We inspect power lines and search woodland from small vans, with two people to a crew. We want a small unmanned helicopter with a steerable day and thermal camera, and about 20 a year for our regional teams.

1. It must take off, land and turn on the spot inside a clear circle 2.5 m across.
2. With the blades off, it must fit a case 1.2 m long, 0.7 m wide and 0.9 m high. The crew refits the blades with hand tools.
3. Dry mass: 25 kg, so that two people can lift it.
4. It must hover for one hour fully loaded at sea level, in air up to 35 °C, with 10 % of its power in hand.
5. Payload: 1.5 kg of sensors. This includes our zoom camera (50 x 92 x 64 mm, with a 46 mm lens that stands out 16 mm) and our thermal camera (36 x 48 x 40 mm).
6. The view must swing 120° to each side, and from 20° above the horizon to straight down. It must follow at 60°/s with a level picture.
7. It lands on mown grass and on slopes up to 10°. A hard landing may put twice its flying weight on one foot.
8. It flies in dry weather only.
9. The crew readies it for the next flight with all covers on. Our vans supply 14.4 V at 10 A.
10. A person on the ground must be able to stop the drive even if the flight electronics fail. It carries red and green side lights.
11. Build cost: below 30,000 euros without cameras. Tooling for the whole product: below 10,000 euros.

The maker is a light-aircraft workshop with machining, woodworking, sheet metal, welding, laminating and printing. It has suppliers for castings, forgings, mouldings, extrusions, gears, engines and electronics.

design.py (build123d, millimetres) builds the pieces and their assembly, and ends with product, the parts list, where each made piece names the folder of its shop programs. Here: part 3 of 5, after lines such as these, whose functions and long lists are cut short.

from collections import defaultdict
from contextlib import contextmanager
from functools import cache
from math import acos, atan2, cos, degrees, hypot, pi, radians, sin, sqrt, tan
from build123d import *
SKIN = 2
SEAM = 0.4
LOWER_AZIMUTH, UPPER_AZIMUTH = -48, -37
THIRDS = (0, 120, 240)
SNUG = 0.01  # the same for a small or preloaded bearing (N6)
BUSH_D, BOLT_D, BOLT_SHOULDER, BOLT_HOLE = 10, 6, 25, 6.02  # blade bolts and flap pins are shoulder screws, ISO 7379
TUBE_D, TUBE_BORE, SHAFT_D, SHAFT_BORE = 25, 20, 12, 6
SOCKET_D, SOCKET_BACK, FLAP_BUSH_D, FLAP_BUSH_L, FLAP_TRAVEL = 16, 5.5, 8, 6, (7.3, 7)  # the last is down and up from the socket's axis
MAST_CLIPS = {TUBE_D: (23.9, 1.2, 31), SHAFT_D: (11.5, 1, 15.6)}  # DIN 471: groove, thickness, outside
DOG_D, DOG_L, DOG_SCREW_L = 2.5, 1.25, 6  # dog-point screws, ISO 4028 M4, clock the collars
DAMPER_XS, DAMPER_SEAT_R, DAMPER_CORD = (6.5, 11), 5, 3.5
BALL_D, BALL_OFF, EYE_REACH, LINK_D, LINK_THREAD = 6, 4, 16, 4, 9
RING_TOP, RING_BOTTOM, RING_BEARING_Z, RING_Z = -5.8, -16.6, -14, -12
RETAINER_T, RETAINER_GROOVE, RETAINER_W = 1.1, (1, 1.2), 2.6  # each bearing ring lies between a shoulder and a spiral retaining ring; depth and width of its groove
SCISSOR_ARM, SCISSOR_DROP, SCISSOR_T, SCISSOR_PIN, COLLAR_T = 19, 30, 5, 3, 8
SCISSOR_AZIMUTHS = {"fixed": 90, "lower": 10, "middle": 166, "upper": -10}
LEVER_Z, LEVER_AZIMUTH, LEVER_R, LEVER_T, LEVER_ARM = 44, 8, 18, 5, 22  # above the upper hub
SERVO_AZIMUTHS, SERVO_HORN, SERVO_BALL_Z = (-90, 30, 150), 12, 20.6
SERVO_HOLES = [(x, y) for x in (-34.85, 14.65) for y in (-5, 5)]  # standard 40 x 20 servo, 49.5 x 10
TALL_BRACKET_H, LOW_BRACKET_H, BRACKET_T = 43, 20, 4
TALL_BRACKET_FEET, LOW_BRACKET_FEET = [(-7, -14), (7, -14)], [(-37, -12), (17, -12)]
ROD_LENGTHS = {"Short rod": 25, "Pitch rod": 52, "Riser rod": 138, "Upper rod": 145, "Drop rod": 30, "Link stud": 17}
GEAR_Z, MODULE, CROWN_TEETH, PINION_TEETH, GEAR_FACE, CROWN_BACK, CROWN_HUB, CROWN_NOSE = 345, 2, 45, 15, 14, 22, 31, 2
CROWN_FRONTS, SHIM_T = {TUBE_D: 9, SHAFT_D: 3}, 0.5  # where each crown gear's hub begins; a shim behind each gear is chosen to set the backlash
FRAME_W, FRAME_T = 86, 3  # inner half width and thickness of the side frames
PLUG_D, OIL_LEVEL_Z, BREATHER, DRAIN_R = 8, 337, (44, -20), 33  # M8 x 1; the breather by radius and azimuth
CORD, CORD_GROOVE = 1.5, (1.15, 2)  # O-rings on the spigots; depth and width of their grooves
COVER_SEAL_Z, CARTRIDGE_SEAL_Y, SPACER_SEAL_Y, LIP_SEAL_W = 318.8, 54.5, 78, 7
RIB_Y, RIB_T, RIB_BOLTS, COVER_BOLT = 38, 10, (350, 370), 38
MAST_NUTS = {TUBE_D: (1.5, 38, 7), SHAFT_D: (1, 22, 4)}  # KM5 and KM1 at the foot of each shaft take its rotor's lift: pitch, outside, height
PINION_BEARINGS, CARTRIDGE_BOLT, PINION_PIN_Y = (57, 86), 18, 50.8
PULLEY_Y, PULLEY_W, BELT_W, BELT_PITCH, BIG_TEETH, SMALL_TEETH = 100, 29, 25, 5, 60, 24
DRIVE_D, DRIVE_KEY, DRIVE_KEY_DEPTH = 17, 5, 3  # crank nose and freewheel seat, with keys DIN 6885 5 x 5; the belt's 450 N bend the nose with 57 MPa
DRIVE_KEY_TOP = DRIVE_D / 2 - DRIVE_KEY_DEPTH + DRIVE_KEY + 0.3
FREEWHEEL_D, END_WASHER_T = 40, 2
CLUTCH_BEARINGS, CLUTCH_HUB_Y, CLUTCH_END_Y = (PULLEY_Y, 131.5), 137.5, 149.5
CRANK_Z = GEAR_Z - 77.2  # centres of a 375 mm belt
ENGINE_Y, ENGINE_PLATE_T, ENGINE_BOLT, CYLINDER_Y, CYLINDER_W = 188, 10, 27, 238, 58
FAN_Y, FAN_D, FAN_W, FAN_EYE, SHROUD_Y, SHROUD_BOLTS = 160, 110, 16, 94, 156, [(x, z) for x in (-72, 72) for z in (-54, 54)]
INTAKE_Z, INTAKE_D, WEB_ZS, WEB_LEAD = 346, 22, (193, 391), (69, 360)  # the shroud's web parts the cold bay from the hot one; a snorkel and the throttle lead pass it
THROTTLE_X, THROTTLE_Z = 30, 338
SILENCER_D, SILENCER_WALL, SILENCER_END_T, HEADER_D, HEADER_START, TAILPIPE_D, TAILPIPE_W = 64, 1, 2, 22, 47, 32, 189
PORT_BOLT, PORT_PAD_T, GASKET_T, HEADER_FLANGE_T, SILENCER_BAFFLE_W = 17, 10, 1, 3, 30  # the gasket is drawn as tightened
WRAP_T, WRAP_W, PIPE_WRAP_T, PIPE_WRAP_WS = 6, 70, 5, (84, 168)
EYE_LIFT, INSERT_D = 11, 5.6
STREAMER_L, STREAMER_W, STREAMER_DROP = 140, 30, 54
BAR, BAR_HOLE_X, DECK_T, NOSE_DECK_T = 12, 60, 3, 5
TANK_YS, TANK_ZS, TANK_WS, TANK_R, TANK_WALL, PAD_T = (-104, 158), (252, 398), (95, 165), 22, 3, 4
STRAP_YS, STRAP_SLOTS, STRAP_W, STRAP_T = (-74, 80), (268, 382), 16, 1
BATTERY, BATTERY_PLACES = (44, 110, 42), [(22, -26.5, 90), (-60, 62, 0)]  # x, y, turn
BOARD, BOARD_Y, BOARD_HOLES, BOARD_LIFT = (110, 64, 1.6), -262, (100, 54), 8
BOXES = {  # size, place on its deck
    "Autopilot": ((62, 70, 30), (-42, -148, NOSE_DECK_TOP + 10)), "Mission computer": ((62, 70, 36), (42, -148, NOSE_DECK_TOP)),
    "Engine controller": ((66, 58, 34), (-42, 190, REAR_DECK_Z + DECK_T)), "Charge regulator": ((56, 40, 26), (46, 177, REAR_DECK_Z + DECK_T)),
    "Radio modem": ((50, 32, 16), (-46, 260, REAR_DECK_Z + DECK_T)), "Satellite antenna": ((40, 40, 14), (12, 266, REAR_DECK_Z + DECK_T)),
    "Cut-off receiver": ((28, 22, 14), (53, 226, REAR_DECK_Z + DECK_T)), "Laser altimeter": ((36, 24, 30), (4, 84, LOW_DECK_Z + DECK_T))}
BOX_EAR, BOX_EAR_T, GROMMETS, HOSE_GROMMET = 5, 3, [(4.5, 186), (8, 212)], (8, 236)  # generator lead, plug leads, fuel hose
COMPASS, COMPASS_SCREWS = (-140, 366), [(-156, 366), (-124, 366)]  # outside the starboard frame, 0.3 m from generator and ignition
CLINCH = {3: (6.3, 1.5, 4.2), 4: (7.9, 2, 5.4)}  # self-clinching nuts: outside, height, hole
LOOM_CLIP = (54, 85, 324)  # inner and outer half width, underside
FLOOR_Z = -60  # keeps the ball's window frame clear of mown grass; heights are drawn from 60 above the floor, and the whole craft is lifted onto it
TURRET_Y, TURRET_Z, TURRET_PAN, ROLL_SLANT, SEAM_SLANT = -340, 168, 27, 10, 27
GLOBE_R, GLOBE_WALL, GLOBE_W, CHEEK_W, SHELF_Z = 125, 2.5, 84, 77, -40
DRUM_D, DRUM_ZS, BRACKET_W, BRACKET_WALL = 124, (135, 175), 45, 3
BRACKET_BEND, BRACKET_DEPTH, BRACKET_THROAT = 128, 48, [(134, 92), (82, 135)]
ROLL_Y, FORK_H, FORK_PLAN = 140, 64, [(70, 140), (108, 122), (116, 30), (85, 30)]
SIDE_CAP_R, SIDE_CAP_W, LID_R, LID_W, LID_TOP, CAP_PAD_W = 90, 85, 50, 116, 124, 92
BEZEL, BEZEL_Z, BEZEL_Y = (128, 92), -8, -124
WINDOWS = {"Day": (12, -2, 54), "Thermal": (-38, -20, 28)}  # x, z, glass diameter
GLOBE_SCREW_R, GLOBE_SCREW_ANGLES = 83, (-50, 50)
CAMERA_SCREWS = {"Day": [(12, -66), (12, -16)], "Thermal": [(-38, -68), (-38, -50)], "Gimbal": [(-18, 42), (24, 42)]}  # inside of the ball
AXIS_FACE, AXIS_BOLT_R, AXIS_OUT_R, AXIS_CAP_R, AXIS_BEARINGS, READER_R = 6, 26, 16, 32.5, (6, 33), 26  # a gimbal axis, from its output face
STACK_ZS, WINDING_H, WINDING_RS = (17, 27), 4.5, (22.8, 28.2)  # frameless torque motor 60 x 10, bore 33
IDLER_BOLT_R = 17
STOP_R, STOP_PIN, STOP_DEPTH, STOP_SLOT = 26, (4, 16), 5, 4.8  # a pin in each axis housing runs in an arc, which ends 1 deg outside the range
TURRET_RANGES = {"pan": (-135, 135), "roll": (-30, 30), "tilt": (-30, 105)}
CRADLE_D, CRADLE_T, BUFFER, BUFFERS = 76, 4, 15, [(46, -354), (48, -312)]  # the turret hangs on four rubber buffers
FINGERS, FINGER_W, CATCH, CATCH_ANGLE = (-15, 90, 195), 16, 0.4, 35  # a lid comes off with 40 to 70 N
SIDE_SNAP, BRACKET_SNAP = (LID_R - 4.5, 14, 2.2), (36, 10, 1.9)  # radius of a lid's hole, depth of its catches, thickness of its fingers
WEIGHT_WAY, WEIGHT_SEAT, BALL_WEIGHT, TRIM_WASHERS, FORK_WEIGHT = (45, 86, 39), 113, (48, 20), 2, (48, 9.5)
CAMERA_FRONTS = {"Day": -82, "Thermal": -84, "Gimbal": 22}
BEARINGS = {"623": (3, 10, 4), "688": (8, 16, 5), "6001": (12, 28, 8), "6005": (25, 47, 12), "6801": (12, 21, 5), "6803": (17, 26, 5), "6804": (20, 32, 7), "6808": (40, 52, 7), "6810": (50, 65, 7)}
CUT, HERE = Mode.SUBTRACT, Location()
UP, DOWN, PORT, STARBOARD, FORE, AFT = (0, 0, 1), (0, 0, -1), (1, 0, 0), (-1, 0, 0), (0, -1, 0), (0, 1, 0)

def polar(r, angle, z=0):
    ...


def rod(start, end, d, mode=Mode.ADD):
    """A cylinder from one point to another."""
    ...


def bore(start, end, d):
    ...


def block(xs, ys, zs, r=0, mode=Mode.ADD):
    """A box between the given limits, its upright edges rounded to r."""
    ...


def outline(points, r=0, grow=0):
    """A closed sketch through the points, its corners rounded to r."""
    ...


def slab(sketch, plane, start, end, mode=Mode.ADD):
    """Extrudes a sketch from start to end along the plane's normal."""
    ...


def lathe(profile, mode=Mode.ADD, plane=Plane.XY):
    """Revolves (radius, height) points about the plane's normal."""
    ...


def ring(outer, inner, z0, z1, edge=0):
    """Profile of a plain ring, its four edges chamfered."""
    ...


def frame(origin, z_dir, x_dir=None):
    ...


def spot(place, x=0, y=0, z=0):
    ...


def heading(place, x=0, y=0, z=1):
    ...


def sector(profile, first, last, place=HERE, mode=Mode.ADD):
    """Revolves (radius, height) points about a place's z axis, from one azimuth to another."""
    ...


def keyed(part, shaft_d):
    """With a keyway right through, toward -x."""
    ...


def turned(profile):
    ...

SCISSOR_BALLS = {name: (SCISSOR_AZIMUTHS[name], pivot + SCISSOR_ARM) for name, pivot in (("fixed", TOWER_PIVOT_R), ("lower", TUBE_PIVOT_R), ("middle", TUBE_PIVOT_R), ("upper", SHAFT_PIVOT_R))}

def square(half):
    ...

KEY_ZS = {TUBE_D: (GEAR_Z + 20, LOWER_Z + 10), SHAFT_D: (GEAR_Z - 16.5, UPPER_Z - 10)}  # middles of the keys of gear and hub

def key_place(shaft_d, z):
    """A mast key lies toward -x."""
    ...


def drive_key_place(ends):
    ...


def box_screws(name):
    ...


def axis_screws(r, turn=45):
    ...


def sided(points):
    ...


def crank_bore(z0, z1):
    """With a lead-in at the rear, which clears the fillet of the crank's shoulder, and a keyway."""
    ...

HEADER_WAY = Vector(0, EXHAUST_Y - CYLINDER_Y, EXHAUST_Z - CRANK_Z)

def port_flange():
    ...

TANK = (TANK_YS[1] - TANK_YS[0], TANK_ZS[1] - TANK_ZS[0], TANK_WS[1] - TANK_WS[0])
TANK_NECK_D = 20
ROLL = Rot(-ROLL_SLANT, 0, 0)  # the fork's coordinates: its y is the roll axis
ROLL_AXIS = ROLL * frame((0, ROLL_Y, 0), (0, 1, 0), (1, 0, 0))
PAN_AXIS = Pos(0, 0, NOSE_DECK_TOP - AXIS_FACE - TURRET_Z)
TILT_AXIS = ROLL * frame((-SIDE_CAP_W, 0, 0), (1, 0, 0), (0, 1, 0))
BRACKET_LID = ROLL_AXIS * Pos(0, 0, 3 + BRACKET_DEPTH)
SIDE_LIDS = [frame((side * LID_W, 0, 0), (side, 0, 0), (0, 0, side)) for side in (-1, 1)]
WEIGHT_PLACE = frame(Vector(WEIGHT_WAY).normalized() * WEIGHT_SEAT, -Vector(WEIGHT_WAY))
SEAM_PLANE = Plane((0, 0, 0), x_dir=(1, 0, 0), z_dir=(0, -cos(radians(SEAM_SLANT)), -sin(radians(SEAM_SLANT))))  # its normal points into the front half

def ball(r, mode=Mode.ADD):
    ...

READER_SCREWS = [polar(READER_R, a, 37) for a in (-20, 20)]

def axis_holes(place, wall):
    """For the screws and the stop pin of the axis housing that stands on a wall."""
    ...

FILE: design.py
def stop_arc(place, name, depth=STOP_DEPTH + 1):
    """The track of an axis's stop pin in the piece that is bolted to its shaft."""
    first, last = TURRET_RANGES[name]
    sector(ring(2 * STOP_R + STOP_SLOT, 2 * STOP_R - STOP_SLOT, -depth, 1), first, last, place, CUT)
    for angle in (first, last):
        bore(spot(place, *polar(STOP_R, angle, -depth)), spot(place, *polar(STOP_R, angle, 1)), STOP_SLOT)


def lid_seat(place, snap, rim):
    """A hole with lugs for a lid's fingers behind it, and a notch for a blade under the lid's rim."""
    r, depth, _ = snap
    half = degrees((FINGER_W / 2 + 1.5) / r)
    for angle in FINGERS:
        sector(ring(2 * r + 5, 2 * r - 2, -depth, -1.5), angle - half, angle + half, place)
    bore(spot(place, z=-depth - 1), spot(place, z=10), 2 * r)
    add(place * Solid.make_box(8, 5, 2, Plane((-4, -rim - 2, -1.2))), mode=CUT)


def bracket_body(inset):
    """The drum under the nose, and the arm that curves down behind the ball."""
    (z0, z1), w = DRUM_ZS, BRACKET_W - inset
    with BuildSketch() as side:
        face = ROLL_Y + 3
        foot = [spot(ROLL, 0, y, z) for y, z in ((face + BRACKET_DEPTH, 42), (face + BRACKET_DEPTH, -52), (face, -52), (face, 70))]
        add(outline([(0, z1), (BRACKET_BEND, z1), *[(p.Y, p.Z) for p in foot], *BRACKET_THROAT, (0, z0)], grow=-inset))
        fillet([v for v in side.vertices() if v.X > 60 and v.Y > 0], 45)
    with BuildPart() as body:
        slab(side.sketch, Plane.YZ, -w, w)
        fillet([e for e in body.edges() if e.center().Z < -70 and abs(e.center().X) > w - 0.01], w - 1)
        fillet([e for e in body.edges() if abs(e.center().X) > 2 and e.center().Y > 100 and hypot(e.center().Y, e.center().Z) > 182] + [body.edges().filter_by(Axis.X).sort_by(Axis.Z)[0]], 9 - inset)
        with BuildPart() as drum:
            with BuildSketch(Plane.XY.offset(z0 + inset + 0.1)):
                r = DRUM_D / 2 - inset
                Circle(r)
                Polygon((-r * 0.985, r * 0.174), (r * 0.985, r * 0.174), (w - 1, 96), (1 - w, 96), align=None)
            extrude(amount=z1 - z0 - 2 * inset - 0.2)
    return body.part


def make_turret_bracket():
    top = PAN_AXIS.position.Z
    with BuildPart() as bracket:
        add(bracket_body(0))
        add(bracket_body(BRACKET_WALL), mode=CUT)
        rod((0, 0, top - 18), (0, 0, top), 44)
        rod((0, 0, DRUM_ZS[1] - 1), (0, 0, top - 1.5), 2 * STOP_R + 10)
        stop_arc(PAN_AXIS, "pan")
        rod((0, 0, DRUM_ZS[0] + 1), (0, 0, DRUM_ZS[1] - 1), 52)  # ties the boss to both walls of the drum
        bore((0, 0, top - 18), (0, 0, top), 12)
        bore((0, 0, DRUM_ZS[0] - 5), (0, 0, top - 18), 44)
        bore((0, 0, 152), (0, 30, 152), 16)
        for p in axis_screws(AXIS_OUT_R):
            bore(p + Vector(0, 0, top - 18), p + Vector(0, 0, top), 4.5)
            bore(p + Vector(0, 0, top - 18), p + Vector(0, 0, top - 7), 8)
        bore(spot(ROLL_AXIS), spot(ROLL_AXIS, z=AXIS_FACE), 46)
        axis_holes(ROLL_AXIS, BRACKET_WALL)
        lid_seat(BRACKET_LID, BRACKET_SNAP, 38)
    return bracket.part


def snap_fingers(r, depth, t):
    """Under a lid whose seat is z = 0, for a hole of radius r."""
    slope, face, half = 1 / tan(radians(CATCH_ANGLE)), r - 0.2, degrees(FINGER_W / 2 / r)
    barb = -depth - 0.05 - CATCH * slope
    for angle in FINGERS:
        sector([(face - t, 1), (face, 1), (face, barb + (CATCH + 0.2) * slope), (r + CATCH, barb), (r + CATCH, barb - 0.4), (r - 0.6, barb - 2.8), (face - t, barb - 2.8)], angle - half, angle + half)


def make_bracket_lid():
    with BuildPart() as lid:
        lathe([(0, 8), (28, 8), (34, 1.8), (34, 0), (38, 0), (38, 1), (29, 10), (0, 10)])
        snap_fingers(*BRACKET_SNAP)
    return lid.part


def side_cap(inset):
    """About the x axis, on the port side."""
    rim, w0 = SIDE_CAP_R - inset * 1.5, SIDE_CAP_W + inset
    with BuildPart() as cap:
        with BuildSketch():
            with BuildLine():
                Polyline((LID_W - inset, LID_R - inset / 2), (LID_W - inset, 0), (w0, 0), (w0, rim), (w0 + 2 - inset / 2, rim))
                RadiusArc((w0 + 2 - inset / 2, rim), (LID_W - inset, LID_R - inset / 2), 130 - inset)
            make_face()
        revolve(axis=Axis.X)
    return cap.part


def fork_body(inset):
    with BuildPart() as body:
        slab(outline(sided(FORK_PLAN), grow=-inset), Plane.XY, inset - FORK_H / 2, FORK_H / 2 - inset)
        fillet([e for e in body.edges().filter_by(Axis.Z) if e.center().Y > 100], 26 - inset)
        fillet([e for e in body.edges() if abs(abs(e.center().Z) - FORK_H / 2 + inset) < 0.01 and e.center().Y > 50], 12 - inset)
        with BuildPart(mode=CUT):
            ball(GLOBE_R + 3 + inset)
            block((-SIDE_CAP_W - inset, SIDE_CAP_W + inset), (-200, 200), (-200, 200), mode=Mode.INTERSECT)
        add(side_cap(inset))
        add(Rot(0, 0, 180) * side_cap(inset))
    return body.part


def make_turret_fork():
    with BuildPart() as fork:
        add(fork_body(0))
        with BuildPart(mode=CUT):
            add(fork_body(3))
            block((-34, 34), (100, 160), (-40, 40), mode=CUT)
            for side in (-1, 1):
                bore((side * SIDE_CAP_W, 0, 0), (side * CAP_PAD_W, 0, 0), 50 if side > 0 else 2 * STOP_R + 14)
        for place in SIDE_LIDS:
            lid_seat(place, SIDE_SNAP, LID_R - 0.5)
        stop_arc(ROLL.inverse() * ROLL_AXIS, "roll")
        stop_arc(ROLL.inverse() * TILT_AXIS, "tilt", CAP_PAD_W - SIDE_CAP_W + 1)
        bore((-100, 0, 0), (-SIDE_CAP_W, 0, 0), 12)
        bore((100, 0, 0), (SIDE_CAP_W, 0, 0), 23.2)
        for p in axis_screws(AXIS_OUT_R):
            bore((-100, p.X, p.Y), (-SIDE_CAP_W, p.X, p.Y), 4.5)
            bore((p.X, 120, p.Y), (p.X, ROLL_Y, p.Y), 4.5)
            bore((p.X, 120, p.Y), (p.X, ROLL_Y - 7, p.Y), 8)
        for p in axis_screws(IDLER_BOLT_R):
            bore((CAP_PAD_W, p.X, p.Y), (SIDE_CAP_W, p.X, p.Y), 2.3)
        bore((0, 120, 0), (0, ROLL_Y, 0), 12)
        block((-48, 0), (120, ROLL_Y - 3), (-5, 5), mode=CUT)  # cable way
    return fork.part


def make_side_lid():
    rise = LID_TOP - LID_W
    with BuildPart() as lid:
        with BuildSketch(Plane.XZ):
            with BuildLine():
                Polyline((0, rise), (0, rise - 2))
                TangentArc((0, rise - 2), (LID_R - 7, 0), tangent=(1, 0))
                Polyline((LID_R - 7, 0), (LID_R - 0.5, 0), (LID_R - 0.5, 0.8))
                TangentArc((0, rise), (LID_R - 0.5, 0.8), tangent=(1, 0))
            make_face()
        revolve(axis=Axis.Z)
        snap_fingers(*SIDE_SNAP)
    return lid.part


def globe_band(side):
    """The half of the ball's skin before (1) or behind (-1) its seam."""
    with BuildPart() as band:
        ball(GLOBE_R)
        ball(GLOBE_R - GLOBE_WALL, CUT)
        block((-GLOBE_W, GLOBE_W), (-130, 130), (-130, 130), mode=Mode.INTERSECT)
        with BuildPart():
            lips = (CHEEK_W, CHEEK_W + 2.5) if side > 0 else (CHEEK_W - 3, CHEEK_W)
            for turn in (0, 180):
                lathe(ring(2 * GLOBE_R, 150, *lips), plane=Plane.YZ.rotated((0, 0, turn)))
            ball(GLOBE_R - 1, Mode.INTERSECT)
        split(bisect_by=SEAM_PLANE.offset(side * SEAM / 2), keep=Keep.TOP if side > 0 else Keep.BOTTOM)
    return band.part


def globe_screws():
    return [SEAM_PLANE.z_dir.rotate(Axis.X, a) * GLOBE_SCREW_R for a in GLOBE_SCREW_ANGLES]


def make_globe_back():
    """Carries both cheeks and the camera shelf."""
    face = SIDE_CAP_W - 3
    with BuildPart() as back:
        add(globe_band(-1))
        for side in (-1, 1):
            plane = Plane((0, 0, 0), x_dir=(0, 1, 0), z_dir=(side, 0, 0))
            lathe([(0, face), (42, face), (47, CHEEK_W), (93, CHEEK_W), (93, CHEEK_W - 3), (45.5, CHEEK_W - 3), (40.5, face - 3), (0, face - 3)], plane=plane)
            for p in globe_screws():
                rod(p + Vector(side * (CHEEK_W - 8), 0, 0), p + Vector(side * CHEEK_W, 0, 0), 8)
                bore(p + Vector(side * (CHEEK_W - 8), 0, 0), p + Vector(side * CHEEK_W, 0, 0), 2.3)
        rod((face - 9, 0, 0), (face, 0, 0), 40)
        seat_plane = Plane((0, 0, 0), x_dir=(0, 1, 0), z_dir=(1, 0, 0))
        lathe([(0, face - 10), (14.5, face - 10), (14.5, face - 7), (16.18, face - 7), (16.18, face), (0, face)], CUT, seat_plane)
        bore((-face, 0, 0), (-face + 3, 0, 0), 46)
        axis_holes(TILT_AXIS, 3)
        with BuildPart():
            rod(spot(WEIGHT_PLACE), spot(WEIGHT_PLACE, z=-20), 24)
            ball(GLOBE_R - 1, Mode.INTERSECT)
        bore(spot(WEIGHT_PLACE), spot(WEIGHT_PLACE, z=-9.5), INSERT_D)
        block((1 - CHEEK_W, CHEEK_W - 1), (-76, 62), (SHELF_Z - 4, SHELF_Z))
        for x, y in (p for screws in CAMERA_SCREWS.values() for p in screws):
            bore((x, y, SHELF_Z - 4), (x, y, SHELF_Z), 3.4)
    return back.part


def ball_weight_profile():
    d, high = BALL_WEIGHT
    return [(4.5 / 2, 0), *ring(d, 4.5, 0, high, 0.5)[1:5], (4.5 / 2, high)]


def make_ball_weight():
    return turned(ball_weight_profile())


def fork_weight_profile():
    return ring(FORK_WEIGHT[0], 12, 0, FORK_WEIGHT[1], 0.5)


def make_fork_weight():
    with BuildPart() as weight:
        lathe(fork_weight_profile())
        for p in axis_screws(IDLER_BOLT_R):
            bore(p, p + Vector(0, 0, FORK_WEIGHT[1]), 3.2)
    return weight.part


def make_globe_front():
    with BuildPart() as front:
        add(globe_band(1))
        for p in globe_screws():
            bore(p + Vector(-GLOBE_W, 0, 0), p + Vector(GLOBE_W, 0, 0), 3.2)
        for x, z, d in WINDOWS.values():
            bore((x, -90, z), (x, -130, z), d - 4)
    return front.part


def window_y(name):
    """Where a window's glass lies."""
    return BEZEL_Y - (2 if name == "Day" else -1)


def make_bezel():
    with BuildPart() as bezel:
        with BuildSketch(Plane.XZ.offset(90)):
            with Locations((0, BEZEL_Z)):
                RectangleRounded(*BEZEL, 40)
        with BuildSketch(Plane.XZ.offset(-BEZEL_Y)):
            with Locations((0, BEZEL_Z)):
                RectangleRounded(BEZEL[0] - 12, BEZEL[1] - 10, 36)
        loft()
        fillet(bezel.edges().group_by(Axis.Y)[0], 7)
        x, z, d = WINDOWS["Day"]
        lathe([(0, 110), (d / 2 + 8, 110), (d / 2 + 4, 5 - BEZEL_Y), (0, 5 - BEZEL_Y)], plane=Plane((x, 0, z), z_dir=(0, -1, 0)))
        ball(GLOBE_R + 0.05, CUT)
        for name, (x, z, d) in WINDOWS.items():
            bore((x, -90, z), (x, -140, z), d - 4)
            bore((x, window_y(name), z), (x, -140, z), d + 0.2)
    return bezel.part


# ---- Standard parts
COARSE = {2.5: 0.45, 3: 0.5, 4: 0.7, 5: 0.8}
FINE = {PLUG_D: 1}
HEADS = {"Cap screw": ("ISO4762", {2.5: (4.5, 2.5, 2), 3: (5.5, 3, 2.5), 4: (7, 4, 3), 5: (8.5, 5, 4)}),  # diameter, height, key
         "Button screw": ("ISO7380", {2.5: (4.7, 1.5, 1.5), 3: (5.7, 1.65, 2), 4: (7.6, 2.2, 2.5), 5: (9.5, 2.75, 3)})}


def hexagon(across, z0, z1, mode=Mode.ADD):
    with BuildSketch(Plane.XY.offset(z0)) as flats:
        RegularPolygon(across / 2, 6, major_radius=False)
    extrude(flats.sketch, amount=z1 - z0, mode=mode)


def make_screw(kind, d, length):
    head, high, key = HEADS[kind][1][d]
    crown = [(head / 2, high * 0.9), (head * 0.45, high)] if kind == "Cap screw" else [(head / 2, high * 0.15), (head * 0.42, high * 0.6), (key * 0.62, high)]
    with BuildPart() as piece:
        lathe([(0, -length), (d * 0.38, -length), (d / 2, d * 0.12 - length), (d / 2, 0), (head / 2, 0), *crown, (0, high)])
        hexagon(key, high * 0.45, high, CUT)
    return piece.part


def make_set_screw(d, length):
    with BuildPart() as piece:
        lathe([(0, -length), (d * 0.38, -length), (d / 2, d * 0.12 - length), (d / 2, 0), (0, 0)])
        hexagon(d / 2, -2, 0, CUT)
    return piece.part


def make_tapping_screw(length):
    with BuildPart() as piece:
        lathe([(0, -length), (1.45, 2 - length), (1.45, 0), (2.8, 0), (2.8, 1.2), (1.6, 2.2), (0, 2.2)])
        block((-1.5, 1.5), (-0.35, 0.35), (1, 3), mode=CUT)
        block((-0.35, 0.35), (-1.5, 1.5), (1, 3), mode=CUT)
    return piece.part


def make_lock_nut(d, across, flats, high):
    with BuildPart() as nut:
        hexagon(across, 0, flats)
        rod((0, 0, flats), (0, 0, high), across * 0.9)
        bore((0, 0, 0), (0, 0, high), d)
    return nut.part


def make_dowel(d, length):
    return turned([(0, 0), (d / 2 - 0.3, 0), (d / 2, 0.5), (d / 2, length - 0.5), (d / 2 - 0.3, length), (0, length)])


def make_washer(outer, inner, t):
    return turned(ring(outer, inner, 0, t))


def make_inner_race(size):
    d, outer, width = BEARINGS[size]
    return turned(ring(d + 0.32 * (outer - d), d, 0, width))


def make_outer_race(size):
    d, outer, width = BEARINGS[size]
    return turned(ring(outer, d + 0.32 * (outer - d) + 0.2, 0, width))


def o_ring(r, cord=CORD):
    """Drawn round, at the middle radius of its groove."""
    with BuildPart() as seal:
        Torus(r, cord / 2)
    return seal.part


def spigot_ring(r):
    return o_ring(r - CORD_GROOVE[0] / 2)


def make_damper():
    return o_ring((DAMPER_SEAT_R + SOCKET_D / 2) / 2, DAMPER_CORD)


def make_shoulder_screw():
    """The origin is under its head."""
    r, end = BOLT_D / 2 - 0.01, -BOLT_SHOULDER - 9.5
    with BuildPart() as piece:
        lathe([(0, end), (2, end), (2.5, end + 0.5), (2.5, -BOLT_SHOULDER), (r, -BOLT_SHOULDER), (r, 0), (5, 0), (5, 4), (4.5, 4.5), (0, 4.5)])
        hexagon(3, 2, 4.5, CUT)
    return piece.part


def make_dog_screw():
    """The origin is the root of its dog."""
    top = DOG_SCREW_L - DOG_L
    with BuildPart() as piece:
        lathe([(0, -DOG_L), (DOG_D / 2 - 0.02, -DOG_L), (DOG_D / 2 - 0.02, 0), (2, 0.7), (2, top), (0, top)])
        hexagon(2, top - 2, top, CUT)
    return piece.part


def mast_clip(shaft_d):
    groove, thickness, outside = MAST_CLIPS[shaft_d]
    with BuildPart() as clip:
        lathe(ring(outside, groove, 0, thickness))
        block((0, outside), (-1, 1), (0, thickness), mode=CUT)
    return clip.part


def retainer(d, way):
    """A spiral retaining ring for a bore (way 1) or a spigot (-1) of diameter d, at its height in the swashplate."""
    floor = d + 2 * way * RETAINER_GROOVE[0]
    with BuildPart() as clip:
        lathe(ring(*sorted((floor, floor - 2 * way * RETAINER_W), reverse=True), RING_BEARING_Z - RETAINER_T, RING_BEARING_Z))
        block((0, d), (-1, 1), (RING_BOTTOM, RING_TOP), mode=CUT)  # between the ends of its two turns
    return clip.part

def mast_nut(shaft_d):
    """Bears on z = 0 and lies toward +z."""
    _, d, high = MAST_NUTS[shaft_d]
    nose = shaft_d / 2 + 2.4
    with BuildPart() as nut:
        lathe([(shaft_d / 2, 0), (nose, 0), (d / 2, 1.4), (d / 2, high), (shaft_d / 2, high)])
        with PolarLocations(d / 2, 4):
            Box(4, 3, 2 * high, mode=CUT)
    return nut.part


def lip_seal(shaft_d, d):
    """Its open side looks toward +z."""
    r = shaft_d / 2
    return turned([(r + 0.6, 0), (d / 2, 0), (d / 2, LIP_SEAL_W), (d / 2 - 1.5, LIP_SEAL_W), (d / 2 - 1.5, 1.5), (r + 2, 1.5), (r + 2, 5.5), (r + 0.6, 5.5), (r - 0.1, 4.5), (r + 0.6, 3)])


def make_oil_plug():
    with BuildPart() as plug:
        lathe([(0, -7), (3.4, -7), (PLUG_D / 2, -6.4), (PLUG_D / 2, 0), (6, 0), (6, 4), (0, 4)])
        hexagon(4, 0.5, 4, CUT)
    return plug.part


def make_breather():
    with BuildPart() as breather:
        lathe([(0, -6), (3.4, -6), (PLUG_D / 2, -5.4), (PLUG_D / 2, 0), (4.5, 0), (4.5, 10), (3, 12), (0, 12)])
        hexagon(10, 0, 4)
    return breather.part


def make_link_ball():
    with BuildPart() as piece:
        Sphere(BALL_D / 2)
        Cylinder(1.8, 2 * BALL_OFF)
        Cylinder(1.28, 2 * BALL_OFF, mode=CUT)
    return piece.part


def make_link_eye():
    """The shank runs along +z, and the eye is open along x."""
    with BuildPart() as eye:
        rod((-1.3, 0, 0), (1.3, 0, 0), 9.5)
        lathe([(0, 3.5), (1.2, 3.5), (2.75, 8), (2.75, EYE_REACH), (0, EYE_REACH)])
        ball(BALL_D / 2 + 0.03, CUT)
        bore((0, 0, 7.5), (0, 0, EYE_REACH), 3)
    return eye.part


def make_swash_ball(d, sphere, width):
    with BuildPart() as piece:
        Sphere(sphere / 2)
        Cylinder(sphere, width, mode=Mode.INTERSECT)
        Cylinder(d / 2 + 0.03, width, mode=CUT)
    return piece.part


def make_swash_race(outer, sphere, width):
    with BuildPart() as piece:
        Cylinder(outer / 2, width)
        Sphere(sphere / 2 + 0.03, mode=CUT)
    return piece.part


def make_pivot_screw():
    """Shoulder screw; the origin is the end of its shoulder."""
    with BuildPart() as piece:
        lathe([(0, -6), (1.2, -6), (1.5, -5.6), (1.5, 0), (2, 0), (2, LEVER_T + 0.2), (3.5, LEVER_T + 0.2), (3.5, LEVER_T + 2.7), (0, LEVER_T + 2.7)])
        hexagon(2, LEVER_T + 1, LEVER_T + 3, CUT)
    return piece.part


def make_servo():
    with BuildPart() as case:
        block((-30.3, 10.1), (-10, 10), (-26.7, 10), 1.6)
        block((-37.35, 17.15), (-10, 10), (0, 2.5), 1.6)
        rod((0, 0, 10), (0, 0, 11.6), 13)
        bore((0, 0, 6), (0, 0, 11.6), 6)
        for x, y in SERVO_HOLES:
            bore((x, y, 0), (x, y, 2.5), 3.4)
    return case.part


def horn(z0, z1, reach=SERVO_HORN):
    """An arm along -y with a thread for a link ball."""
    with BuildSketch() as arm:
        SlotCenterPoint((0, -reach / 2), (0, 0), 8)
        with Locations((0, -reach)):
            Circle(1.25, mode=CUT)
    slab(arm.sketch, Plane.XY, z0, z1)


def make_servo_horn(reach=SERVO_HORN):
    with BuildPart() as piece:
        horn(SERVO_BALL_Z - BALL_OFF - 4.5, SERVO_BALL_Z - BALL_OFF, reach)
        rod((0, 0, 6.05), (0, 0, 13), 5.9)
    return piece.part


def bevel_teeth(teeth, mate, shift, phase):
    """Straight bevel teeth on their rim; the apex is the origin, and the gear lies toward +z."""
    cone, reach = atan2(teeth, mate), MODULE * hypot(teeth, mate) / 2
    out, up = Vector(sin(cone), 0, cos(cone)), Vector(cos(cone), 0, -sin(cone))
    pitch_r, pressure, toe = reach * tan(cone), radians(20), 1 - GEAR_FACE / reach
    root, tip = MODULE * (shift - 1.25), MODULE * (shift + 1)

    def half(height):
        roll = acos(min(1, pitch_r * cos(pressure) / (pitch_r + height)))
        thick = MODULE * (pi / 2 + 2 * shift * tan(pressure)) - 0.16
        return (pitch_r + height) * (thick / 2 / pitch_r + tan(pressure) - pressure - tan(roll) + roll)
    flank = [(h, half(h)) for h in (root - 0.3, root + (tip - root) * 0.35, root + (tip - root) * 0.68, tip)]
    heel = [out * reach + up * h + Vector(0, w, 0) for h, w in flank + [(h, -w) for h, w in flank[::-1]]]
    tooth = Solid.make_loft([Wire.make_polygon(heel), Wire.make_polygon([p * toe for p in heel])], ruled=True)
    back = out * reach + up * root
    return [Rot(0, 0, phase + 360 * k / teeth) * tooth for k in range(teeth)], (back.X, back.Z), (back.X * toe, back.Z * toe)


def crown_gear(shaft_d, phase):
    teeth, heel, toe = bevel_teeth(CROWN_TEETH, PINION_TEETH, -0.35, phase)
    r, hub, front, back = shaft_d / 2, shaft_d / 2 + 5.5, CROWN_FRONTS[shaft_d], CROWN_HUB - SHIM_T
    with BuildPart() as gear:
        lathe([(r, front), (hub, front), (hub, 16), (toe[0] - 2, 16), toe, heel, (heel[0] - 1.5, CROWN_BACK), (hub, CROWN_BACK), (hub, CROWN_HUB - CROWN_NOSE), (r + 3.5, CROWN_HUB - CROWN_NOSE),
               (r + 3.5, back), (r, back)])
        add(teeth)
    return keyed(gear.part, shaft_d)


def make_upper_crown_gear():
    return crown_gear(TUBE_D, 90 - LOWER_AZIMUTH + 180 / CROWN_TEETH)


def make_lower_crown_gear():
    return crown_gear(SHAFT_D, UPPER_AZIMUTH - 90)


def make_bevel_pinion():
    teeth, heel, toe = bevel_teeth(PINION_TEETH, CROWN_TEETH, 0.35, -90)
    with BuildPart() as gear:
        lathe([(6, toe[1]), toe, heel, (11, heel[1] + 0.8), (11, PINION_BEARINGS[0] - 1.5), (8, PINION_BEARINGS[0] - 1.5), (8, PINION_BEARINGS[0] - SHIM_T), (6, PINION_BEARINGS[0] - SHIM_T)])
        add(teeth)
        bore((-12, 0, PINION_PIN_Y), (12, 0, PINION_PIN_Y), 4)
    return gear.part


def make_circlip():
    with BuildPart() as clip:
        lathe(ring(29.4, 24, 0, 1.2))
        block((0, 20), (-3, 3), (0, 2), mode=CUT)
    return clip.part


def make_key(width, length):
    with BuildPart() as key:
        with BuildSketch(Plane.YZ):
            SlotOverall(length, width, rotation=90)
        extrude(amount=width)
    return key.part


def pulley_r(teeth):
    return teeth * BELT_PITCH / (2 * pi) - 0.57


def pulley(teeth, flange):
    """The belt's track, between flanges that stand so high above the teeth."""
    r, z0, z1 = pulley_r(teeth), PULLEY_Y, PULLEY_Y + PULLEY_W
    rod((0, 0, z0), (0, 0, z1), 2 * (r + flange))
    rim = 1.5 if flange else 0
    with BuildSketch(Plane.XY.offset(z0 + rim)) as track:
        Circle(r + 4)
        Circle(r, mode=CUT)
        with PolarLocations(r - 0.6, teeth):
            Circle(1.55)
    extrude(track.sketch, amount=PULLEY_W - 2 * rim, mode=CUT)


def make_large_pulley():
    """Without flanges, so that the belt slides on and off it; the small pulley's flanges guide the belt."""
    with BuildPart() as piece:
        pulley(BIG_TEETH, 0)
        bore((0, 0, PULLEY_Y), (0, 0, PULLEY_Y + PULLEY_W), FREEWHEEL_D)
        for z0, z1 in ((PULLEY_Y, PULLEY_Y + 12), (PULLEY_Y + 17, PULLEY_Y + PULLEY_W)):
            lathe(ring(84, FREEWHEEL_D + 12, z0, z1), CUT)
    return piece.part


def make_freewheel():
    with BuildPart() as piece:
        lathe(ring(FREEWHEEL_D + 0.06, DRIVE_D, PULLEY_Y, PULLEY_Y + 24))
        block((0, DRIVE_KEY_TOP), (-DRIVE_KEY / 2, DRIVE_KEY / 2), (PULLEY_Y, PULLEY_Y + 24), mode=CUT)
    return piece.part


def make_clutch_drum():
    """Runs on two bearings, and touches nothing of the stack that the crank's end screw clamps."""
    z, (_, seat_d, width) = PULLEY_Y + PULLEY_W, BEARINGS["6803"]
    web = CLUTCH_BEARINGS[1] + width
    with BuildPart() as drum:
        pulley(SMALL_TEETH, 2.5)
        lathe([(0, z), (16, z), (16, z + 5), (35, z + 5), (35, CLUTCH_END_Y), (32, CLUTCH_END_Y), (32, web), (0, web)])  # a belt passes the neck
        bore((0, 0, PULLEY_Y), (0, 0, web), seat_d - 3)
        for y in CLUTCH_BEARINGS:
            bore((0, 0, y), (0, 0, y + width), seat_d - SNUG)
    return drum.part


CLUTCH_SLEEVE = ring(19.8, DRIVE_D + 0.1, CLUTCH_BEARINGS[0] + BEARINGS["6803"][2], CLUTCH_BEARINGS[1], 0.3)


def make_clutch_sleeve():
    return turned(CLUTCH_SLEEVE)


def make_clutch_hub():
    nose, z0, z1 = CLUTCH_BEARINGS[1] + BEARINGS["6803"][2], CLUTCH_HUB_Y, CLUTCH_END_Y
    with BuildPart() as hub:
        lathe([(0, nose), (9.9, nose), (9.9, z0), (32, z0), (32, z1), (14, z1), (14, FAN_Y - 5), (0, FAN_Y - 5)])
        for angle in THIRDS:
            add(Rot(0, 0, angle + 60) * Solid.make_box(20, 3, 30, Plane((16, -1.5, nose))), mode=CUT)
        crank_bore(nose, FAN_Y - 5)
    return hub.part


def make_belt():
    """About the crankshaft."""
    apart = GEAR_Z - CRANK_Z
    with BuildPart() as belt:
        for back, mode in ((1.7, Mode.ADD), (0.02, CUT)):
            big, small = pulley_r(BIG_TEETH) + back, pulley_r(SMALL_TEETH) + back
            lean = (big - small) / apart
            x, y = sqrt(1 - lean ** 2), lean
            with BuildSketch(Plane.XY.offset(PULLEY_Y + (PULLEY_W - BELT_W) / 2)):
                with BuildLine():
                    ThreePointArc((small * x, small * y), (0, small), (-small * x, small * y))
                    ThreePointArc((big * x, big * y - apart), (0, -big - apart), (-big * x, big * y - apart))
                    for side in (-1, 1):
                        Line((side * small * x, small * y), (side * big * x, big * y - apart))
                make_face()
            extrude(amount=BELT_W, dir=(0, 0, 1), mode=mode)
    return belt.part


def port_place(side, along=HEADER_START):
    """On the axis of an exhaust port, z pointing to the silencer."""
    way = HEADER_WAY.normalized()
    return frame(Vector(side * CYLINDER_W, CYLINDER_Y, CRANK_Z) + way * along, way, (1, 0, 0))


def port_threads():
    return [[spot(port_place(side), x, 0, -GASKET_T - z) for z in (0, PORT_PAD_T)] for side in (-1, 1) for x in (-PORT_BOLT, PORT_BOLT)]


def make_engine():
    """Opposed twin with its starter-generator, air filter, carburettor and plug caps, drawn where it stands."""
    axis = Vector(0, CYLINDER_Y, CRANK_Z)
    with BuildPart() as engine:
        block((-35, 35), (ENGINE_Y, ENGINE_Y + 10), (CRANK_Z - 35, CRANK_Z + 35))
        lathe([(0, ENGINE_Y - 6), (20, ENGINE_Y - 6), (20, ENGINE_Y + 10), (38, ENGINE_Y + 10), (38, 212), (26, 213), (26, 266), (20, 272), (0, 272)], plane=Plane((0, 0, CRANK_Z), z_dir=(0, 1, 0)))
        block((-33, 33), (213.5, 264), (CRANK_Z - 30, CRANK_Z + 30), 5)
        block((-20, 20), (CYLINDER_Y - 15, CYLINDER_Y + 15), (CRANK_Z + 28, THROTTLE_Z + 17), 4)
        block((-15, 15), (ENGINE_Y + 14, CYLINDER_Y - 14), (THROTTLE_Z - 15, INTAKE_Z + 14), 4)
        rod((0, ENGINE_Y + 4, INTAKE_Z), (0, ENGINE_Y + 15, INTAKE_Z), INTAKE_D)
        barrel = [*[p for w in range(42, 103, 6) for p in ((21, w), (34, w), (34, w + 2), (21, w + 2))], (20, 112), (7, 114), (7, 138), (0, 138)]
        lathe([(r, -w) for r, w in barrel[::-1]] + barrel, plane=Plane(axis, x_dir=(0, 0, -1), z_dir=(1, 0, 0)))
        for side in (-1, 1):
            pad = port_place(side, HEADER_START - GASKET_T)
            rod(port_place(side, 0).position, spot(pad, z=-1), HEADER_D + 5)
            slab(port_flange(), Plane(pad), -PORT_PAD_T, 0)
            bore(port_place(side, 25).position, pad.position, HEADER_D - 2)
        for ends in port_threads():
            bore(*ends, 5)
        bore((8, CYLINDER_Y, THROTTLE_Z), (21, CYLINDER_Y, THROTTLE_Z), 5.1)
        bore((0, ENGINE_Y - 6, CRANK_Z), (0, 250, CRANK_Z), DRIVE_D + 0.1)
        for x, z in square(ENGINE_BOLT):
            bore((x, ENGINE_Y, CRANK_Z + z), (x, ENGINE_Y + 10, CRANK_Z + z), 5)
    return engine.part


CRANK_KEY = (139, 167)


def make_crankshaft():
    z, r = FAN_Y + FAN_W, DRIVE_D / 2
    with BuildPart() as crank:
        lathe([(0, PULLEY_Y + 0.2), (r - 0.5, PULLEY_Y + 0.2), (r, PULLEY_Y + 0.7), (r, z), (12, z), (12, ENGINE_Y - 6.05), (r, ENGINE_Y - 6.05), (r, 249.95), (0, 249.95)])
        fillet([e for e in crank.edges().filter_by(GeomType.CIRCLE) if abs(e.radius - r) < 0.01 and abs(e.center().Z - z) < 0.01], 1)
        add(drive_key_place(CRANK_KEY) * make_key(DRIVE_KEY, CRANK_KEY[1] - CRANK_KEY[0]), mode=CUT)
        bore((0, 0, PULLEY_Y), (0, 0, PULLEY_Y + 15), 5)
    return crank.part


def make_throttle_lever():
    """The origin is level with its ball."""
    with BuildPart() as lever:
        horn(-BALL_OFF - 5.95, -BALL_OFF)
        rod((0, 0, -BALL_OFF - 17), (0, 0, -BALL_OFF - 1), 5)
    return lever.part


def make_speed_pickup():
    """The origin is its face."""
    return turned([(0, 0), (3.4, 0), (PLUG_D / 2, 0.6), (PLUG_D / 2, 22), (2.5, 22), (2.5, 25), (0, 25)])


def equipment(name):
    """A cased unit with its mounting ears and a socket on its lid; the origin is the middle of its underside."""
    (w, length, high), (x0, y0, _) = BOXES[name]
    with BuildPart() as unit:
        block((-w / 2, w / 2), (-length / 2, length / 2), (0, high - 4), 3)
        block((-w / 4, w / 4), (-4, 4), (high - 4, high))
        for x, y in box_screws(name):
            x, y = x - x0, y - y0
            block((x - BOX_EAR - 1, x + BOX_EAR + 1), (y - BOX_EAR - 1, y + BOX_EAR + 1), (0, BOX_EAR_T), 2)
            bore((x, y, 0), (x, y, BOX_EAR_T), 3.4)
    return unit.part


def make_isolator():
    with BuildPart() as piece:
        lathe([(0, -5), (1.5, -5), (1.5, 0), (5, 0), (5, 10), (1.5, 10), (1.5, 4), (0, 4)])
    return piece.part


def make_buffer():
    return turned([(0, -6), (2, -6), (2, 0), (BUFFER / 2, 0), (BUFFER / 2, BUFFER), (2, BUFFER), (2, BUFFER - 5), (0, BUFFER - 5)])


def make_clinch_nut(d):
    outside, high, hole = CLINCH[d]
    return turned([(d / 2, -0.9), (hole / 2, -0.9), (hole / 2, 0), (outside / 2, 0), (outside / 2, high), (d / 2, high)])


def make_compass():
    with BuildPart() as compass:
        block((-11, 11), (-11, 11), (0, 8), 2)
        block((-20, 20), (-5, 5), (0, BOX_EAR_T), 2)
        for y, _ in COMPASS_SCREWS:
            bore((y - COMPASS[0], 0, 0), (y - COMPASS[0], 0, BOX_EAR_T), 3.4)
    return compass.part


def make_aerial():
    """Like the other fittings of the belly, it has its origin on the skin's outer face."""
    return turned([(0, -12), (2, -12), (2, -8), (3, -8), (3, 0), (5, 0), (5, 18), (3.5, 24), (3, 78), (2, 80), (0, 80)])


def make_vent_fitting():
    return turned([(1, -15), (2, -15), (2, -8), (3, -8), (3, 0), (5, 0), (5, 3), (1, 3)])


def make_service_socket():
    return turned([(0, -14), (4, -14), (4, -10), (6, -10), (6, 0), (8.5, 0), (8.5, 7), (7.5, 8), (0, 8)])


def make_silencer_wrap():
    with BuildPart() as wrap:
        lathe(ring(SILENCER_D + 2 * WRAP_T, SILENCER_D, -WRAP_W, WRAP_W))
        for z in (-CYLINDER_W, CYLINDER_W):
            bore((0, 0, z), (SILENCER_D, 0, z), HEADER_D + 0.2)
    return wrap.part


def make_standoff():
    with BuildPart() as piece:
        hexagon(5.5, 0, BOARD_LIFT)
        rod((0, 0, -5), (0, 0, 0), 3)
        bore((0, 0, 2), (0, 0, BOARD_LIFT), 3)
    return piece.part


def make_battery():
    with BuildPart() as pack:
        block((-BATTERY[0] / 2, BATTERY[0] / 2), (-BATTERY[1] / 2, BATTERY[1] / 2), (0, BATTERY[2]), 3)
    return pack.part


def strap(path):
    with BuildPart() as band:
        slab(outline(path, grow=STRAP_T), Plane.XZ, -STRAP_W / 2, STRAP_W / 2)
        slab(outline(path), Plane.XZ, -STRAP_W / 2, STRAP_W / 2, CUT)
    return band.part


def make_battery_strap():
    return strap(sided([(BATTERY[0] / 2, -PAD_T - DECK_T), (BATTERY[0] / 2, BATTERY[2])]))


def make_tank_strap():
    """Round the port tank and through the frame, at its height in the aircraft."""
    (w0, w1), (z0, z1), r = TANK_WS, TANK_ZS, TANK_R
    corners = [(w0 + r, z0 + r, range(230, 271, 20)), (w1 - r, z0 + r, range(270, 361, 15)), (w1 - r, z1 - r, range(0, 91, 15)), (w0 + r, z1 - r, range(90, 131, 20))]
    wrap = [(w + (r + 0.3) * cos(radians(a)), z + (r + 0.3) * sin(radians(a))) for w, z, angles in corners for a in angles]
    low, high = STRAP_SLOTS
    return strap([(FRAME_W, high), (FRAME_W, low), (FRAME_W + FRAME_T + 1, low), *wrap, (FRAME_W + FRAME_T + 1, high)])


def make_tank_cap():
    with BuildPart() as cap:
        lathe([(0, -TANK[1] + 10), (3, -TANK[1] + 10), (3, -8), (TANK_NECK_D / 2, -8), (TANK_NECK_D / 2, 0), (13, 0), (13, 5), (0, 5)])
    return cap.part


def make_lamp():
    with BuildPart() as lamp:
        with Locations((0, 0, -3)):
            Sphere(12.5)
        block((-20, 20), (-20, 20), (-20, 0), mode=CUT)
        rod((0, 0, -8), (0, 0, 1), 10)
        block((-3.5, 3.5), (-2, 2), (-12, -8))  # socket
    return lamp.part


def toggle_switch():
    """The origin is on the panel's face."""
    with BuildPart() as switch:
        block((-6.5, 6.5), (-4, 4), (-13, -SKIN))
        rod((0, 0, -3), (0, 0, 5), 6)
        rod((0, 0, 4), (0, 1.4, 14), 3)
    return switch.part


def make_filler_valve():
    return turned([(0, -15), (2, -15), (2, -9), (5, -9), (5, 0), (7, 0), (7, 3), (0, 3)])


def thin_nut(d, across, high):
    with BuildPart() as nut:
        hexagon(across, 0, high)
        bore((0, 0, 0), (0, 0, high), d)
    return nut.part


def make_cap_ring():
    with BuildPart() as seal:
        Torus(14.3, 1)
    return seal.part


def make_lead_bush():
    return turned([(1.5, 32.5), (3.1, 32.5), (3.1, 37), (4, 37), (4, 38), (1.5, 38)])


def make_loom_clip():
    """Hangs under a rib of the gear case, on the port side."""
    (w0, w1, z), top = LOOM_CLIP, RIB_BOLTS[0] - 8
    with BuildPart() as clip:
        block((w0, w1), (-RIB_T / 2, RIB_T / 2), (z, top))
        block((w0 + 1.5, w1 - 1.5), (-RIB_T, RIB_T), (z + 1.2, top - 5), mode=CUT)
    return clip.part


def make_nose_camera():
    return turned([(0, 388), (5.95, 388), (5.95, 414), (4, 415), (0, 415)])


def make_eye_screw():
    with BuildPart() as eye:
        rod((0, 0, -8), (0, 0, 0), 4)
        lathe([(0, 0), (5, 0), (5, 2), (2, EYE_LIFT - 4), (0, EYE_LIFT - 4)])
        with Locations(Pos(0, 0, EYE_LIFT) * Rot(90, 0, 0)):
            Torus(4, 1.5)
    return eye.part


def make_threaded_insert():
    return turned(ring(INSERT_D + 0.06, 4, -8, 0))


def make_wire_loop():
    """Hangs from the origin in the YZ plane."""
    with BuildPart() as loop:
        with BuildSketch(Plane.YZ, mode=Mode.PRIVATE) as path:
            RectangleRounded(12, STREAMER_DROP, 4, align=(Align.CENTER, Align.MAX))
        with BuildSketch(Plane.XZ):
            Circle(0.75)
        sweep(path=path.sketch.face().outer_wire())
    return loop.part


def make_grommet(d):
    r = d / 2
    return turned([(r - 1.5, -1.5), (r + 2, -1.5), (r + 2, 0), (r, 0), (r, DECK_T), (r + 2, DECK_T), (r + 2, DECK_T + 1.5), (r - 1.5, DECK_T + 1.5)])


def make_eyelet():
    return turned([(2.4, -0.3), (5, -0.3), (5, 0.15), (3.1, 0.15), (3.1, 0.85), (5, 0.85), (5, 1.3), (2.4, 1.3)])


def make_axis_stator():
    (z0, z1), (r0, r1), h = STACK_ZS, WINDING_RS, WINDING_H
    return turned([(21.5, z0), (r0, z0), (r0, z0 - h), (r1, z0 - h), (r1, z0), (29.98, z0), (29.98, z1), (r1, z1), (r1, z1 + h), (r0, z1 + h), (r0, z1), (21.5, z1)])


def make_axis_rotor():
    return turned(ring(41.8, 33, *STACK_ZS))


def make_ring_nut():
    with BuildPart() as nut:
        lathe([(10, 40), (11.7, 40), (11.7, 40.6), (13.5, 40.6), (13.5, 45), (10, 45)])
        for side in (-1, 1):
            block((side * 11.5, side * 14), (-1.5, 1.5), (43, 45), mode=CUT)
    return nut.part


def make_encoder_ring():
    return turned(ring(36, 27.04, 41, 45))


def make_encoder_reader():
    with BuildPart() as reader:
        block((19.5, 30), (-13, 13), (37, 40), 2)
        block((19.2, 28), (-5, 5), (40, 45))
        for p in READER_SCREWS:
            bore(p, p + Vector(0, 0, 3), 2.7)
    return reader.part


def camera(name, size, lens=None):
    """Stands on the shelf of the ball."""
    (w, length, high), y0 = size, CAMERA_FRONTS[name]
    x = WINDOWS[name][0] if lens else sum(x for x, _ in CAMERA_SCREWS[name]) / 2
    with BuildPart() as unit:
        block((x - w / 2, x + w / 2), (y0, y0 + length), (SHELF_Z, SHELF_Z + high), 3)
        if lens:
            rod((x, y0 + 1, WINDOWS[name][1]), (x, y0 - lens[1], WINDOWS[name][1]), lens[0])
        for x, y in CAMERA_SCREWS[name]:
            bore((x, y, SHELF_Z), (x, y, SHELF_Z + 6), 3)
    return unit.part


def make_glass(name):
    return turned([(0, 0), (WINDOWS[name][2] / 2, 0), (WINDOWS[name][2] / 2, 2), (0, 2)])


# ---- The build, step by step. Every copy gets its place, its body and its way in; the product's lists are filled alongside.
PLACES, BODIES, SHAPES, BOUGHT = defaultdict(list), defaultdict(list), {}, {}
JOINS, JOINTS, LOOPS, STOPS, DRIVES, STEPS = [], [], [], [], [], [[]]


def xyz(v):
    return [round(c, 4) + 0 for c in v]


def grounded(point):
    """A drawn point where it lies once the craft stands on z = 0."""
    return xyz(Vector(point) - Vector(0, 0, FLOOR_Z))


def copy(piece, place, body="frame"):
    PLACES[piece].append(Pos(0, 0, -FLOOR_Z) * place)
    name = f"{piece}-{len(PLACES[piece])}"
    BODIES[body].append(name)
    return name


def step(names, way=None, travel=60, **words):
    STEPS[-1].append({"put": list(names), **({"from": xyz(Vector(way).normalized()), "travel": travel} if way is not None else {}), **words})
    return names


def put(piece, place, body="frame", way=None, travel=60, **words):
    return step([copy(piece, place, body)], way, travel, **words)[0]


@contextmanager
def group(name, way=None, travel=60, **words):
    """What is put inside is built on the bench, and then goes in as one."""
    STEPS.append([])
    yield
    steps = STEPS.pop()
    STEPS[-1].append({"group": name, "steps": steps})
    step(["@" + name], way, travel, **words)


def join(a, b, how):
    JOINS.append([a, b, how])


def joint(name, kind, on, place, axis=UP, **words):
    JOINTS.append({"name": name, "type": kind, "on": on, "moves": name, "at": grounded(place.position), "axis": xyz(heading(place, *axis)), **words})


def standard(piece, sold_as, shape, *sizes):
    BOUGHT.setdefault(piece, {"bought": sold_as})
    SHAPES.setdefault(piece, (shape, sizes))
    return piece


def screws(kind, d, length, places, body="frame"):
    """Each place is the seat of a head, with z pointing away from the work."""
    if kind == "Set screw":
        piece = standard(f"{kind} M{d}x{length}", f"ISO4026 M{d}x{length}", make_set_screw, d, length)
    elif kind == "Tapping screw":
        piece = standard(f"{kind} {d}x{length}", f"TAPPING {d}x{length}", make_tapping_screw, length)
    else:
        piece = standard(f"{kind} M{d}x{length}", f"{HEADS[kind][0]} M{d}x{length}", make_screw, kind, d, length)
    return [put(piece, place, body, heading(place), length + 2) for place in places]


def dog_screws(places, body, host):
    locked([put("Dog screw", place, body, heading(place), DOG_SCREW_L + 2) for place in places], host)


def shoulder_bolt(place, length, body):
    """Through a fork of that length, whose near face is at place."""
    put("Shoulder screw", place, body, heading(place), 38)
    put("Lock nut M5", place * frame((0, 0, -length), DOWN), body, -heading(place), 10)


def mast_key(rotor, shaft_d, which, body):
    place = rotor * key_place(shaft_d, KEY_ZS[shaft_d][which])
    put("Tube key" if shaft_d == TUBE_D else "Shaft key", place, body, heading(place, *PORT), 8)


def locked(names, host):
    """Screws that seat on nothing, or that the rotation would undo, rely on their threadlocker."""
    for name in names:
        join(name, host, "glue")


def dowel(d, length, place, body, host, way=1):
    pin = put(standard(f"Dowel {d}x{length}", f"ISO2338 {d}x{length}", make_dowel, d, length), place, body, heading(place) * way, length + 4)
    join(pin, host, "press")
    return pin


def bearing(size, place, outer_body, inner_body, way, travel=60):
    outer = standard(f"Bearing {size} outer ring", f"BEARING {size}", make_outer_race, size)
    inner = standard(f"Bearing {size} inner ring", f"BEARING {size}", make_inner_race, size)
    if size in THIN_BEARINGS:
        for piece in (outer, inner):
            BOUGHT[piece] = {"bought": "thin section ball bearing {} x {} x {}, sealed".format(*BEARINGS[size]), "material": "bearing steel", "finish": "steel", "grams": THIN_BEARINGS[size] / 2}
    return step([copy(outer, place, outer_body), copy(inner, place, inner_body)], way, travel)


def radial(place, r, angle, z=0):
    """On a circle about a place's z axis, pointing outward."""
    return place * frame(polar(r, angle, z), polar(1, angle), UP)


def eye_place(seat, toward):
    along = (toward - seat.position).normalized()
    return frame(seat.position, along, heading(seat) - along * heading(seat).dot(along))


def ball_screw(seat, body):
    screws("Cap screw", 2.5, 12, [seat * Pos(0, 0, BALL_OFF)], body)


def link(name, rod_piece, seat_a, body_a, seat_b, body_b, way=None):
    """A rod with two ball ends. A seat is the centre of a ball, with z along its screw."""
    a, b = seat_a.position, seat_b.position
    along = (b - a).normalized()
    with group(name, way or heading(seat_a) + heading(seat_b), 25):
        stem = put(rod_piece, frame((a + b) / 2 - along * ROD_LENGTHS[rod_piece] / 2, along), name)
        for seat, body, toward, out in ((seat_a, body_a, b, -along), (seat_b, body_b, a, along)):
            eye, _ = step([copy("Link eye", eye_place(seat, toward), name), copy("Link ball", seat, body)], out, 12)
            join(eye, stem, "glue")  # on the thread, once the length is set
    ball_screw(seat_a, body_a)
    ball_screw(seat_b, body_b)
    joint(name, "ball", body_a, frame(a, along), range=[-25, 25] if "throttle" not in name else [-40, 40])
    LOOPS.append({"between": [name, body_b], "at": grounded(b), "axis": xyz(heading(seat_b)), "type": "ball"})


def collar(name, piece, shaft_d, place, body):
    copy_name = put(piece, place * Rot(0, 0, SCISSOR_AZIMUTHS[name]), body, UP, 400)
    dog_screws([radial(place, shaft_d / 2, SCISSOR_AZIMUTHS[name] + 180)], body, copy_name)
    return copy_name


def scissor(name, lug, place, body, ring_body, drop):
    """Keeps a swashplate ring in phase with the collar at place; the ring's ball lies drop above it."""
    angle, ball_r = SCISSOR_BALLS[name]
    arm, fork = f"{name} scissor arm", f"{name} scissor fork"
    pivot = place * Rot(0, 0, angle) * Pos(ball_r - SCISSOR_ARM, 0, 0) * Rot(-90, 0, 0)
    knee, seat = pivot * Pos(SCISSOR_ARM, 0, 0), radial(place, ball_r, angle, drop)
    along = (seat.position - knee.position).normalized()
    with group(name + " scissor", heading(seat), 25):
        clevis = put("Scissor fork", frame(knee.position, along.cross(heading(knee)), along), fork)
        stud = screws("Set screw", 3, 14, [frame(knee.position + along * 22, along)], fork)
        eye, _ = step([copy("Link eye", eye_place(seat, knee.position), fork), copy("Link ball", seat, ring_body)], along, 12)
        for host in (clevis, eye):
            locked(stud, host)
        put("Scissor arm", pivot, arm, -along, 12)
        dowel(3, 12, knee * Pos(0, 0, -6), fork, clevis)
    dowel(3, 12, pivot * Pos(0, 0, -6), body, lug)
    ball_screw(seat, ring_body)
    joint(arm, "hinge", body, pivot, range=[-35, 35])
    joint(fork, "hinge", arm, knee, range=[-40, 40])
    LOOPS.append({"between": [fork, ring_body], "at": grounded(seat.position), "axis": xyz(heading(seat)), "type": "ball"})


def fit_servo(name, place, turn, travel, horn_piece="Servo horn"):
    pair = [copy("Servo", place), copy(horn_piece, place * Rot(0, 0, turn), name)]
    step(pair, heading(place), 30)
    screws("Button screw", 3, 6, [place * Pos(x, y, 2.5) for x, y in SERVO_HOLES])
    joint(name, "hinge", "frame", place, range=[-travel, travel])
    DRIVES.append({"joint": name, "by": pair, "rated": 1.1, "peak": 3.2, "speed": 460})


def servo_ball(place, turn, reach=SERVO_HORN):
    return place * Rot(0, 0, turn) * Pos(0, -reach, SERVO_BALL_Z)


def servo_bracket_on(place, bracket):
    if bracket == "Tall bracket":
        feet = [place * frame((BRACKET_T - TALL_BRACKET_H, y, z), PORT) for y, z in TALL_BRACKET_FEET]
    else:
        feet = [place * frame((x, BRACKET_T - LOW_BRACKET_H, z), AFT) for x, z in LOW_BRACKET_FEET]
    put(bracket, place, way=heading(feet[0]), travel=70)
    screws("Cap screw", 3, 10 if bracket == "Tall bracket" else 8, feet)


LOWER, UPPER = Rot(0, 0, LOWER_AZIMUTH), Rot(0, 0, UPPER_AZIMUTH)
PINION, CRANK = frame((0, 0, GEAR_Z), AFT, PORT), frame((0, 0, CRANK_Z), AFT, PORT)
TURRET = Pos(0, TURRET_Y, TURRET_Z) * Rot(0, 0, TURRET_PAN)
THIN_BEARINGS = {"6808": 33, "6810": 50}  # grams


def height(place, z):
    return place * Pos(0, 0, z)
